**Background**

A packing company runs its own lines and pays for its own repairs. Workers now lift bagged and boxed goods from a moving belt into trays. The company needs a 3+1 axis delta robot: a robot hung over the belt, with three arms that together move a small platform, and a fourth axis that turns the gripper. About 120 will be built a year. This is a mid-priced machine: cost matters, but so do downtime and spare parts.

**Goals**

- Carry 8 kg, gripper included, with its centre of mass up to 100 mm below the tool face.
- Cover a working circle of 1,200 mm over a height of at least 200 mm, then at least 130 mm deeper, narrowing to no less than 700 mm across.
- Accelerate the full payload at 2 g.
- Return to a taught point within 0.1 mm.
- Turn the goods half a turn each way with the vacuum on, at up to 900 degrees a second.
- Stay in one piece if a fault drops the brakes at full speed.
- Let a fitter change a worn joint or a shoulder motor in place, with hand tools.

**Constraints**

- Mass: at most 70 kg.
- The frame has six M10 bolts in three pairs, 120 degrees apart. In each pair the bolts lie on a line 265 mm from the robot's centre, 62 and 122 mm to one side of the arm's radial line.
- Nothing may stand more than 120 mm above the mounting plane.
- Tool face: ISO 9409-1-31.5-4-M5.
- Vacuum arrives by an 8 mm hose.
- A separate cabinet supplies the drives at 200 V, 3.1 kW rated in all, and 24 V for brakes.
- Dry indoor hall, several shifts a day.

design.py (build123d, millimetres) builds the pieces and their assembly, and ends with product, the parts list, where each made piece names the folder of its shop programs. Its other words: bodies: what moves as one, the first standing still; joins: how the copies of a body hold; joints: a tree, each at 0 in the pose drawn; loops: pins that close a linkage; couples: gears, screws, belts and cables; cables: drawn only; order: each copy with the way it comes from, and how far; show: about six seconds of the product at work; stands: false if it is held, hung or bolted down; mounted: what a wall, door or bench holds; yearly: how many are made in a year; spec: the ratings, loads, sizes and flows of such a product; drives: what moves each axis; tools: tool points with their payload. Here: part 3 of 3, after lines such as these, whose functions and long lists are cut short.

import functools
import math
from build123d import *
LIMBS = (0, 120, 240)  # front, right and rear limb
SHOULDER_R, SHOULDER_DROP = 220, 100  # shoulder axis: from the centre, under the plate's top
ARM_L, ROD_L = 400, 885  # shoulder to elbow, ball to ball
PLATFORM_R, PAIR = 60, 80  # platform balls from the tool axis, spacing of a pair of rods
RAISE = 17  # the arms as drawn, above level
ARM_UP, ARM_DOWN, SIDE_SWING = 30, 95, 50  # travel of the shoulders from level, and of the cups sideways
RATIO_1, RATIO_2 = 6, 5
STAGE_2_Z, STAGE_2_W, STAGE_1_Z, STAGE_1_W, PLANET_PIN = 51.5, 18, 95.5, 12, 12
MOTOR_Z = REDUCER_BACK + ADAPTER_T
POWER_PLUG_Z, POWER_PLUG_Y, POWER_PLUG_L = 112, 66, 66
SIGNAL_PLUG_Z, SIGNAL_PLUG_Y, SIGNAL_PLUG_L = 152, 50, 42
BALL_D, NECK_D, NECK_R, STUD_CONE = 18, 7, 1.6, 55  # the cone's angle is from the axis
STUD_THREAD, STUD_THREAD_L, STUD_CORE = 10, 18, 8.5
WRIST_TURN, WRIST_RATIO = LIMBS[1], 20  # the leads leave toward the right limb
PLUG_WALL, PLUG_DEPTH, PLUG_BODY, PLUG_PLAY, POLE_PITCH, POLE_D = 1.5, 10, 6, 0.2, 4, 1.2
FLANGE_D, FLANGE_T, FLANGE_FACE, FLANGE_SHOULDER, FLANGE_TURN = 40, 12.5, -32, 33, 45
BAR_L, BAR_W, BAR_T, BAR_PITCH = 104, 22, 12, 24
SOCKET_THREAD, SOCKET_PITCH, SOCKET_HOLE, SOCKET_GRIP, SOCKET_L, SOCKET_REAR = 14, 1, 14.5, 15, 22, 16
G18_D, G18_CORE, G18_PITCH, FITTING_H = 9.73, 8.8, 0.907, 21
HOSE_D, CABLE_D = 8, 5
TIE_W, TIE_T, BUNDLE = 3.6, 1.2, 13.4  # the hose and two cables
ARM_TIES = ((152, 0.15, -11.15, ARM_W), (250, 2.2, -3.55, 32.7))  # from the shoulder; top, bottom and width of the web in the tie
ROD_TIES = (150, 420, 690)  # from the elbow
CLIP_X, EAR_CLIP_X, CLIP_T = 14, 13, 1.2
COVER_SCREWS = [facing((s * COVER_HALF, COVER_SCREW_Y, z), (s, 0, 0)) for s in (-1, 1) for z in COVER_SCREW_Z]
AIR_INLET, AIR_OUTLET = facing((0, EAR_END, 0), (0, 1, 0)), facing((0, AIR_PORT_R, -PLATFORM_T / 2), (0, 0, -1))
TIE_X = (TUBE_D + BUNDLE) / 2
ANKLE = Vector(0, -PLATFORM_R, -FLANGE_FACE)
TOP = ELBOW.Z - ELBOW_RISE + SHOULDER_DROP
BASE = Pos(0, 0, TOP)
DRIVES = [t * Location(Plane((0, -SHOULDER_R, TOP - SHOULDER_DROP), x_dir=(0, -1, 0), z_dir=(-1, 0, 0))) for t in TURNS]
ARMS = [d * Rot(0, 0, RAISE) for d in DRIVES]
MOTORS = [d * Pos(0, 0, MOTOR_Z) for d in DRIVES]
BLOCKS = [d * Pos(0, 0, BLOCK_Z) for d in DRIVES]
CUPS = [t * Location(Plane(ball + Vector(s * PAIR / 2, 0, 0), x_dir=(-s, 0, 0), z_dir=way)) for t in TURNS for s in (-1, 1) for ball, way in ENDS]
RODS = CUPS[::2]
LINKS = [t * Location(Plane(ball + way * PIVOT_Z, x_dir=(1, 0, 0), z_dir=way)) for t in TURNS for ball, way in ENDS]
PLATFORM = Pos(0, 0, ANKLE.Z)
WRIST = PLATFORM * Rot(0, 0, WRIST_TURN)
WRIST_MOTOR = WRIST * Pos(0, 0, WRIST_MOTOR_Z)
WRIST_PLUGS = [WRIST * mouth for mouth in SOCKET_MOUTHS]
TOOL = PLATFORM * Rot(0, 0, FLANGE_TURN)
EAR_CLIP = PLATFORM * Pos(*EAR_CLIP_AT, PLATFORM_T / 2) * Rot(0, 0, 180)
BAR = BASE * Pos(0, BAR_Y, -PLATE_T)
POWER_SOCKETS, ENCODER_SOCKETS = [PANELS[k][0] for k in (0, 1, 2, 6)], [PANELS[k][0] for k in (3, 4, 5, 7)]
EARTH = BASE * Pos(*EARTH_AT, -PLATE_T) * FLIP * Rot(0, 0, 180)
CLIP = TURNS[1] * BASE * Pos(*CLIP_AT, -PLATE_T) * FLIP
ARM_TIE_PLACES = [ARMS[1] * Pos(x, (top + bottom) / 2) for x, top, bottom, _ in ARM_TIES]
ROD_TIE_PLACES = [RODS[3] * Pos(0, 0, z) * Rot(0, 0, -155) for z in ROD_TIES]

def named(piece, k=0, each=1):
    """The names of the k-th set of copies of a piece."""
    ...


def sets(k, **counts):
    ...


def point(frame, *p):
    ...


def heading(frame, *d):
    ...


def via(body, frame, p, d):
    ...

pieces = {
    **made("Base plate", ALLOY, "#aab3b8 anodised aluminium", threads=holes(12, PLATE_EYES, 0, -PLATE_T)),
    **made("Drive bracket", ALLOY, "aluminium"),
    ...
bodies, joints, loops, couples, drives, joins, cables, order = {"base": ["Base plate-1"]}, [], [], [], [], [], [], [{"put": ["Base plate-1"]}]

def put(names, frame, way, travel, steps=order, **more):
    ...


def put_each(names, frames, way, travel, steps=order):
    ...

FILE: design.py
# The shoulders: 3.18 N m x 30 at 94 % gives 89 N m, three times that at peak; 3000 rpm gives 600 degrees a second. Down is positive.
# The balls reach a cylinder 1200 across, from 790 to 990 under the plate's top, and a cone to 800 across at 1140; the controller keeps them in it.
for k, (drive, arm) in enumerate(zip(DRIVES, ARMS)):
    n = k + 1
    bodies[f"arm {n}"] = sets(k, Upper_arm=1, Reducer_output=1, Second_planet=4, Output_bearing_cone=2, Hub_dowel=1, Hub_screw=6) + named("Ball stud", k, 4)[::2]
    bodies[f"carrier {n}"] = sets(k, Reducer_carrier=1, First_planet=3)
    bodies[f"rotor {n}"] = sets(k, Motor_rotor=1, Reducer_input=1, Clamp_collar=1, Collar_screw=1, Collar_pin=1, Brake_disc=1, Encoder_disc=1)
    axis = {"type": "hinge", "on": "base", "axis": heading(drive, 0, 0, -1)}
    joints += [{"name": f"shoulder {n}", "moves": f"arm {n}", "at": point(drive, 0, 0, 0), "range": [RAISE - ARM_UP, RAISE + ARM_DOWN], **axis},
               {"name": f"carrier {n}", "moves": f"carrier {n}", "at": point(drive, 0, 0, STAGE_1_Z), **axis},
               {"name": f"rotor {n}", "moves": f"rotor {n}", "at": point(drive, 0, 0, MOTOR_Z), **axis}]
    couples += [{"follows": f"carrier {n}", "drive": f"shoulder {n}", "ratio": RATIO_2, "between": [f"Reducer carrier-{n}", f"Reducer output-{n}"], "unit": True},
                {"follows": f"rotor {n}", "drive": f"carrier {n}", "ratio": RATIO_1, "between": [f"Reducer input-{n}", f"Reducer carrier-{n}"], "unit": True}]
    drives.append({"joint": f"shoulder {n}", "by": [f"Motor stator-{n}", f"Motor rotor-{n}"], "rated": 89, "peak": 267, "speed": 600, "brake": True})
    joins += [[f"Clamp collar-{n}", f"Reducer input-{n}", "clamp"], [f"Motor rotor-{n}", f"Reducer input-{n}", "clamp"], [f"Collar pin-{n}", f"Clamp collar-{n}", "press"],
              [f"Hub dowel-{n}", f"Upper arm-{n}", "press"], *[[dowel, "Base plate-1", "press"] for dowel in named("Bracket dowel", k, 2)]]

    # A stepped drift, which stops on the plate's top, presses the dowels in; they then lead the bracket to its place.
    put(named("Bracket dowel", k, 2), drive, (0, 1, 0), 40)
    put(named("Drive bracket", k), drive, (0, -1, 0), 40)
    put(named("Bracket screw", k, 3), drive, (0, 1, 0), 45)
    put(sets(k, Reducer_housing=1, Reducer_output=1, Reducer_seal=1, Output_bearing_cone=2, Output_bearing_cup=2, Second_planet=4, Reducer_carrier=1,
             First_planet=3, Reducer_input=1, Input_bearing=1), drive, (0, 0, 1), 150)
    put(named("Reducer screw", k, 8), drive, (0, 0, 1), 110)
    put(named("Cover rail", k, 2), drive, (0, -1, 0), 10)
    put(named("Rail screw", k, 4), drive, (0, 1, 0), 45)
    # The collar goes on with its screw in it. The key, left in that screw through the plug's hole, holds it to its shoulder while the motor goes on.
    pinned = [{"put": named("Clamp collar", k)}]
    put(named("Collar pin", k), drive, (-1, 0, 0), 20, pinned)
    put(named("Collar screw", k), drive, (0, -1, 0), 40, pinned)
    order.append({"group": f"collar {n}", "steps": pinned})
    put([f"@collar {n}"], drive, (0, 0, 1), 40)
    put(named("Motor adapter", k), drive, (0, 0, 1), 50)
    put(named("Adapter screw", k, 4), drive, (0, 0, 1), 60)
    put(sets(k, Motor_housing=1, Motor_stator=1, Motor_rotor=1, Motor_front_bearing=1, Motor_rear_bearing=1, Brake_body=1, Brake_disc=1, Encoder_disc=1,
             Encoder_board=1), drive, (0, 0, 1), 60)
    put(named("Motor screw", k, 4), drive, (0, 0, 1), 180)
    put(named("Access plug", k), drive, (0, -1, 0), 25)
    # The press holds the diamond pin by its flats, with its lands across the arm. It only clocks the arm: the six screws carry the torque.
    studded = [{"put": named("Upper arm", k)}]
    put(named("Hub dowel", k), drive, (0, 0, 1), 20, studded)
    put_each(named("Ball stud", k, 4)[::2], CUPS[4 * k:4 * k + 4:2], (-1, 0, 0), 25, studded)
    order.append({"group": f"upper arm {n}", "steps": studded})
    put([f"@upper arm {n}"], drive, (0, 0, -1), 30)
    put(named("Hub screw", k, 6), drive, (0, 0, -1), 45)
    wired = [{"put": named("Socket block", k)}]
    put(sets(k, Power_socket=1, Encoder_socket=1), drive, (0, 0, 1), 35, wired)
    put([f"Socket nut-{n}", f"Socket nut-{n + 3}"], drive, (0, 0, -1), 25, wired)
    order.append({"group": f"sockets {n}", "steps": wired})
    put(named("End plate", k), drive, (0, 1, 0), 40)
    put([f"@sockets {n}"], drive, (0, 1, 0), 130)
    put(named("Block screw", k, 2), drive, (0, 0, 1), 40)
    put(sets(k, Power_plug=1, Encoder_plug=1), drive, (0, 1, 0), 30)
    order.append({"group": f"eye {n}", "steps": [{"put": named("Eye bolt", k)}, {"put": named("Eye nut", k), "from": [0, 0, -1], "travel": 35}]})
    put([f"@eye {n}"], BASE, (0, 0, 1), 30)

put(["Harness bar-1"], BASE, (0, 0, -1), 30)
put(named("Bar screw", 0, 2), BASE, (0, 0, -1), 30)
put(["Power socket-4", "Encoder socket-4", "Air fitting-1"], BASE, (0, 0, -1), 30)
put(["Socket nut-7", "Socket nut-8"], BASE, (0, 0, 1), 35)
for name in ("Earth lug-1", "Earth washer-1", "Earth screw-1", "Cable clip-1", "Clip screw-1"):
    put([name], BASE, (0, 0, -1), 20)

# The fourth axis: 0.32 N m x 20 at 94 % gives 6 N m, three times that at peak; 3000 rpm gives 900 degrees a second.
# The platform's own bearing takes the payload's tilt: 8 kg at 2 g, 100 under the flange, put 0.73 kN on it and 0.57 kN on the reducer's pair.
# The hub's screw (12.9, at 4.5 N m) clamps 24 N m.
bodies["platform"] = ["Platform-1", "Air fitting-2", *named("Ball stud", 0, 12)[1::2], *sets(
    0, Wrist_reducer_housing=1, Wrist_output_bearing=2, Wrist_reducer_screw=4, Wrist_motor_housing=1, Wrist_motor_stator=1, Wrist_motor_front_bearing=1,
    Wrist_motor_rear_bearing=1, Wrist_encoder_board=1, Wrist_motor_screw=4, Wrist_motor_lead=1, Wrist_encoder_lead=1, Wrist_plug=1, Wrist_encoder_plug=1,
    Wrist_access_plug=1, Wrist_tie=1, Wrist_clip=1, Wrist_clip_screw=1, Air_elbow=1, Tool_bearing_outer_ring=1)]
bodies["tool"] = sets(0, Tool_flange=1, Wrist_reducer_output=1, Tool_bearing_inner_ring=1, Flange_clamp_screw=1, Flange_screw=1)
bodies["wrist rotor"] = sets(0, Wrist_motor_rotor=1, Wrist_reducer_input=1, Wrist_hub_screw=1, Wrist_encoder_disc=1)

joins += [["Wrist motor rotor-1", "Wrist reducer input-1", "clamp"], ["Tool flange-1", "Wrist reducer output-1", "clamp"], ["Tool bearing inner ring-1", "Tool flange-1", "press"],
          ["Wrist plug-1", "Wrist motor lead-1", "snap"], ["Wrist encoder plug-1", "Wrist encoder lead-1", "snap"],
          *[["Wrist tie-1", name, "tie"] for name in sets(0, Wrist_reducer_housing=1, Wrist_motor_lead=1, Wrist_encoder_lead=1)]]
head = [{"put": ["Platform-1"]}]
put_each(named("Ball stud", 0, 12)[1::2], CUPS[1::2], (-1, 0, 0), STUD_THREAD_L + 1, head)
put(sets(0, Wrist_reducer_housing=1, Wrist_reducer_output=1, Wrist_reducer_input=1, Wrist_output_bearing=2), WRIST, (0, 0, 1), 30, head)
put(named("Wrist reducer screw", 0, 4), WRIST, (0, 0, 1), 70, head)
put(["Wrist hub screw-1"], WRIST, (0, 1, 0), 30, head)
put(sets(0, Wrist_motor_housing=1, Wrist_motor_stator=1, Wrist_motor_rotor=1, Wrist_motor_front_bearing=1, Wrist_motor_rear_bearing=1,
         Wrist_encoder_disc=1, Wrist_encoder_board=1, Wrist_motor_lead=1, Wrist_encoder_lead=1), WRIST, (0, 0, 1), 35, head)
put(named("Wrist motor screw", 0, 4), WRIST, (0, 0, 1), 80, head)
put(["Wrist access plug-1"], WRIST, (0, 1, 0), 30, head)
flanged = [{"put": ["Tool flange-1"]}]
put(["Tool bearing inner ring-1", "Tool bearing outer ring-1"], TOOL, (0, 0, 1), 25, flanged)
put(["Flange clamp screw-1"], TOOL, (0, -1, 0), 30, flanged)
head.append({"group": "flange", "steps": flanged})
for name in ("@flange", "Flange screw-1", "Air elbow-1"):
    put([name], TOOL, (0, 0, -1), 30, head)
put(["Air fitting-2"], PLATFORM, (0, 1, 0), 20, head)
for name in ("Wrist plug-1", "Wrist encoder plug-1"):
    put([name], WRIST, (0, 0, -1), 12, head)
head.append({"put": ["Wrist tie-1"], "in_place": "tied"})
for name in ("Wrist clip-1", "Wrist clip screw-1"):
    put([name], PLATFORM, (0, 0, 1), 20, head)
put_each(named("Cup liner", 0, 12)[1::2], CUPS[1::2], (-1, 0, 0), BALL_D, head)

# The forearms: each rod hangs by a cup on an elbow ball and carries a platform ball in its other cup.
# The liners are greased and pushed over their balls with pliers; then each rod's cups are pressed over two liners.
# Brakes that fall at speed (240 N m, 10 g with 8 kg) pull a rod with 2.1 kN and push it with 2.0. It buckles at 3.3 kN; the liner peaks at 46 MPa,
# the glue takes 2.3, the stud's hardened neck 450, the cup 235 and the platform at most 135.
# Only a blow from the side, as in a crash, takes a cup off its liner.
SWING = {"tilt": [-SIDE_SWING, SIDE_SWING], "lean": [-SIDE_SWING, SIDE_SWING], "turn": [-140, 140]}
for r, rod in enumerate(RODS):
    n, ends = r + 1, CUPS[2 * r:2 * r + 2]
    bodies[f"rod {n}"] = sets(r, Rod_tube=1, Rod_end=2, Cup_liner=2, Stirrup_pin=2)
    for ball, cup in zip((f"arm {r // 2 + 1}", "platform"), ends):
        seat = {"type": "ball", "at": point(cup, 0, 0, 0), "axis": heading(cup, 1, 0, 0)}
        if ball != "platform" and r % 2 == 0:
            joints.append({"name": f"elbow {r // 2 + 1}", "on": ball, "moves": f"rod {n}", "range": SWING, **seat})
        elif r == 0:
            joints.append({"name": "platform", "on": f"rod {n}", "moves": ball, "range": SWING, **seat})
        else:
            loops.append({"between": [ball, f"rod {n}"], **seat})
    bonded = [{"put": named("Rod tube", r)}]
    for i, cup in enumerate(ends, 2 * r):
        joins += [[f"Rod end-{i + 1}", f"Rod tube-{n}", "glue"], [f"Cup liner-{i + 1}", f"Rod end-{i + 1}", "press"], [f"Stirrup pin-{i + 1}", f"Rod end-{i + 1}", "press"]]
        bushed = [{"put": named("Stirrup", i)}]
        for bush, side in zip(named("Stirrup bush", i, 2), (1, -1)):
            joins.append([bush, f"Stirrup-{i + 1}", "press"])
            put([bush], cup, (0, side, 0), 6, bushed)
        put(named("Rod end", i), cup, (0, 0, -1), 35, bonded)
        bonded.append({"group": f"stirrup {i + 1}", "steps": bushed})
        put([f"@stirrup {i + 1}"], cup, (1, 0, 0), 35, bonded)
        put(named("Stirrup pin", i), cup, (0, 1, 0), 35, bonded)
    put(named("Cup liner", 2 * r), rod, (-1, 0, 0), BALL_D)
    order.append({"group": f"rod {n}", "steps": bonded})
    put([f"@rod {n}"], rod, (-1, 0, 0), BALL_D)
    if not r:
        order.append({"group": "platform", "steps": head})
        put(["@platform"], rod, (1, 0, 0), BALL_D)

# Two springs, each stretched 9.5 mm at 5.9 N/mm, pull the cups of a pair onto their liners with 112 N, 83 at full reach. They keep their length as the rods shear.
for j, link in enumerate(LINKS):
    limb, end = divmod(j, 2)
    stirrups, springs = [f"Stirrup-{4 * limb + end + i}" for i in (1, 3)], named("Cup spring", j, 2)
    bodies[f"spring link {j + 1}"] = stirrups + springs + [bush for i in (0, 2) for bush in named("Stirrup bush", 4 * limb + end + i, 2)]
    joins += [[spring, stirrup, "linked"] for spring in springs for stirrup in stirrups]
    pivot, name = {"type": "hinge", "axis": heading(link, 0, 1, 0), "range": [-SIDE_SWING, SIDE_SWING]}, f"spring link {j + 1}"
    joints.append({"name": f"stirrup {j + 1}", "on": f"rod {2 * limb + 1}", "moves": name, "at": point(link, -PAIR / 2, 0, 0), **pivot})
    if end:
        loops.append({"between": [name, f"rod {2 * limb + 2}"], "at": point(link, PAIR / 2, 0, 0), "axis": pivot["axis"]})
    else:
        joints.append({"name": f"far stirrup {j + 1}", "on": name, "moves": f"rod {2 * limb + 2}", "at": point(link, PAIR / 2, 0, 0), **pivot})
    order.append({"put": springs, "in_place": "threaded"})  # stretched and hooked over the stirrups

joints += [{"name": "tool", "type": "hinge", "on": "platform", "moves": "tool", "at": point(WRIST, 0, 0, 0), "axis": [0, 0, 1], "range": [-360, 360]},
           {"name": "wrist rotor", "type": "hinge", "on": "platform", "moves": "wrist rotor", "at": point(WRIST_MOTOR, 0, 0, 0), "axis": [0, 0, 1]}]
couples.append({"follows": "wrist rotor", "drive": "tool", "ratio": WRIST_RATIO, "between": ["Wrist reducer input-1", "Wrist reducer output-1"], "unit": True})
drives.append({"joint": "tool", "by": ["Wrist motor stator-1", "Wrist motor rotor-1"], "rated": 6, "peak": 18, "speed": 900, "brake": False})

arm_ties, rod_ties = ["Shoulder tie-1", "Elbow tie-1"], named("Rod tie", 0, len(ROD_TIES))
bodies["arm 2"] += arm_ties
bodies["rod 4"] += rod_ties
joins += [[tie, "Upper arm-2", "tie"] for tie in arm_ties] + [[tie, "Rod tube-4", "tie"] for tie in rod_ties]
order.append({"put": arm_ties + rod_ties, "in_place": "tied"})

# The covers go on last, and come off with all else in place.
for k, drive in enumerate(DRIVES):
    put(named("Drive cover", k), drive, (0, 0, 1), 330)
    for name, place in zip(named("Cover screw", k, 4), COVER_SCREWS):
        order.append({"put": [name], "path": [[15 * v for v in heading(drive * place, 0, 0, 1)], [0, 0, -180]]})

# Supply rails, all from the cabinet (single-phase 220 V), which is left out:
#   200 V three-phase, 6.6 A (20 A peak): drives 1 to 3 -> Power socket-1 to -3 -> 4 x 1.5 + 2 x 0.5 mm2 lead -> shoulder motors and their earth
#   24 V, 0.8 A each: brake relays 1 to 3 -> the same sockets and leads -> spring-applied brakes
#   200 V three-phase, 1.1 A (3.3 A peak): drive 4 -> Power socket-4 -> 4 x 0.34 mm2 high-flex cable -> wrist motor and its earth
#   5 V, 0.15 A each, and serial data: encoder inputs of drives 1 to 4 -> Encoder socket-1 to -4 -> screened leads -> absolute encoders
#   3.6 V, 0.1 mA each: backup cells at drives 1 to 4, in the cabinet -> two more cores of the same sockets and leads -> the encoders' turn counters
#   Earth: each power lead's earth core goes to its motor's housing; a 1.5 mm2 core from Power socket-4 goes to the lug on a bare spot of the base plate.
#   The cabinet has the 20 A breaker, and each drive its overcurrent trip.
# Stop circuit, in the cabinet (stop category 1): stop button and door switches -> two-channel safety relay.
#   Its instant contacts -> the controller's stop input: the drives brake along the path, at 2 g with 8 kg, and stand within 0.3 s.
#   Its contacts delayed by 0.5 s -> safe torque off of drives 1 to 4, and the brakes' 24 V: the brakes close on motors that stand.
#   A mains monitor starts the same ramp on a power cut. The drives then live on their common DC link, which the braking motors feed,
#   and a 24 V buffer module (5 A for 1 s) keeps controller, relay and brakes up. Should a drive trip or a lead break, the forearms bear the brakes' full torque.
# Vacuum: G1/8 port on top of the harness bar -> Air fitting-1 -> 8 mm hose -> Air fitting-2 -> the platform's ear -> Air elbow-1.
#   The gripper's own coiled hose leaves that elbow level, above the flange's face, with slack for half a turn each way.
def cable(d, finish, *through):
    cables.append({"d": d, "finish": finish, "through": list(through)})


def from_socket(socket, x=0, y=0):
    return via("base", socket, (x, y, -SOCKET_REAR), (0, 0, -1))


for motor, block, power, encoder in zip(MOTORS, BLOCKS, POWER_SOCKETS, ENCODER_SOCKETS):
    cable(8, "orange rubber", from_socket(power), via("base", block, (-30, 138, 64), (0, 1, 0)), via("base", block, (-15, 166, 88), (0.53, 0, 0.85)),
          via("base", motor, (0, POWER_PLUG_Y + POWER_PLUG_L + 6, POWER_PLUG_Z), (0, -1, 0)), via("base", motor, (0, POWER_PLUG_Y + POWER_PLUG_L, POWER_PLUG_Z), (0, -1, 0)))
    cable(6, "green rubber", from_socket(encoder), via("base", motor, (-36, 120, POWER_PLUG_Z + 2), (0.55, 0.1, 1)),
          via("base", motor, (0, SIGNAL_PLUG_Y + SIGNAL_PLUG_L, SIGNAL_PLUG_Z), (0, -1, 0)))
cable(3, "yellow rubber", from_socket(POWER_SOCKETS[3], 0, -4.2), via("base", BASE, (-8, -58, -62), (-0.3, -1, 0.7)), via("base", EARTH, (14, 0, 2), (-1, 0, 0)))

# The bundle's way, with a loop at shoulder, elbow and ankle: body, frame, point, heading, and the side on which the hose lies.
FLANK = (0, 0, -1)
BUNDLE_WAY = [
    ("base", CLIP, (0, 0, BUNDLE / 2 + CLIP_T), (0, 1, 0), (1, 0, 0)), ("base", DRIVES[1], (-42, 32, -24), (1, -1.3, 0), FLANK),
    ("arm 2", ARMS[1], (40, -30, -25), (1, -0.1, 0), FLANK),
    *[("arm 2", place, (0, 0, -(tie[3] + BUNDLE) / 2), (1, 0.05, -0.05), FLANK) for place, tie in zip(ARM_TIE_PLACES, ARM_TIES)],
    # The elbow's loop, 405 long, goes round the arm's tip, clear of ball and cup. It spans 302 with the elbow straight, as when the brakes are released.
    ("arm 2", ARMS[1], (ARM_L - 15, 40, -36), (1, 0, -0.2), FLANK), ("arm 2", ARMS[1], (ARM_L + 33, -5, -52), (0, -1, -0.25), FLANK),
    ("rod 4", RODS[3], (-23, -44, 22), (0, 0.05, 1), (-1, 0, 0)),
    *[("rod 4", place, (TIE_X, 0, 0), (0, 0, 1), (1, 0, 0)) for place in ROD_TIE_PLACES],
    ("rod 4", RODS[3], (-80, -40, ROD_L - 70), (0.1, 0.35, 1), (-1, 1, 0))]


def in_bundle(out, across):
    way = []
    for body, frame, p, d, side in BUNDLE_WAY:
        y = Vector(d).cross(Vector(side)).normalized()
        way.append(via(body, frame, Vector(p) + y.cross(Vector(d)).normalized() * out + y * across, d))
    return way


# The ankle's loop, 280 long for a span of 225 at most, passes outside the pair of rods. The clip on the ear ends it; from there to the plugs nothing moves.
TO_PLUGS = (((16, -23.5, 17), (-1, -0.3, 0.6)), ((3, -29.5, 17.5), (-1, 0.1, 0.6)))
for socket, across, plug, bend in zip((POWER_SOCKETS[3], ENCODER_SOCKETS[3]), (CABLE_D / 2, -CABLE_D / 2), WRIST_PLUGS, TO_PLUGS):
    cable(CABLE_D, "black rubber", from_socket(socket), via("base", CLIP, (2.4 * across - 26, -72, 44 - 1.5 * across), (0.4, 1, -0.35)), *in_bundle(-3.3, across),
          *[via("platform", EAR_CLIP, (across, y, CABLE_D + CLIP_T), (0, 1, 0)) for y in (-5, 5)], via("platform", WRIST, *bend), via("platform", plug, (0, 0, PLUG_BODY), (0, 0, -1)))
cable(HOSE_D, "black plastic", via("base", BAR, (-BAR_PITCH, 0, -BAR_T - 3), (0, 0, -1)), via("base", BAR, (-BAR_PITCH, 0, -BAR_T - FITTING_H), (0, 0, -1)),
      via("base", CLIP, (-13, -135, 60), (0.7, 0.7, 0)), *in_bundle(2.7, 0), *[via("platform", PLATFORM * AIR_INLET, (0, 0, z), (0, 0, -1)) for z in (FITTING_H, 3)])


def reach(x, y, depth, tool=0):
    """The joint values that put the platform's centre there, depth under the plate's top."""
    move = {"tool": tool}
    for n, a in enumerate(LIMBS, 1):
        p = Vector(x, y, SHOULDER_DROP - depth).rotate(Axis.Z, -a)
        out = PLATFORM_R - SHOULDER_R - p.Y
        span = math.hypot(out, p.Z)
        fold = math.acos((ARM_L ** 2 + span ** 2 + p.X ** 2 - ROD_L ** 2) / (2 * ARM_L * span))
        move[f"shoulder {n}"] = round(RAISE + math.degrees(math.atan2(-p.Z, out) - fold), 1)
    return move


PICK, PLACE, CARRY_DEPTH, WORK_DEPTH = (-200, 300), (200, -300), 900, 1080
product = {
    "name": "3+1 axis delta robot, 8 kg, 1200 mm",
    "yearly": 120,
    "pieces": pieces, "bodies": bodies, "joins": joins, "joints": joints, "loops": loops, "couples": couples, "drives": drives, "cables": cables, "order": order,
    "tools": [{"on": "Tool flange-1", "at": point(WRIST, 0, 0, FLANGE_FACE), "payload_kg": 8}],
    "show": [{"move": reach(*PICK, CARRY_DEPTH, -180), "seconds": 0.9}, {"move": reach(*PICK, WORK_DEPTH, -180), "seconds": 0.6},
             {"move": reach(*PICK, CARRY_DEPTH, -180), "seconds": 0.6}, {"move": reach(0, 0, CARRY_DEPTH - 50), "seconds": 0.6},
             {"move": reach(*PLACE, CARRY_DEPTH, 180), "seconds": 0.6}, {"move": reach(*PLACE, WORK_DEPTH, 180), "seconds": 0.6},
             {"move": reach(*PLACE, CARRY_DEPTH, 180), "seconds": 0.6}, {"move": reach(0, 0, TOP - ANKLE.Z), "seconds": 1.2}],
    "stands": False, "mounted": ["Base plate-1"],
    "spec": {"grams": 63000, "volts": 200, "watts": 3100, "mates": [["Tool flange-1", "PCD 31.5"]],
             "loads": [{"on": "Tool flange-1", "newtons": 240, "way": [0, 0, -1]},  # the payload, lifted at 2 g
                       {"joint": "shoulder 1", "newton_metres": 267}, {"joint": "tool", "newton_metres": 18}]},
}
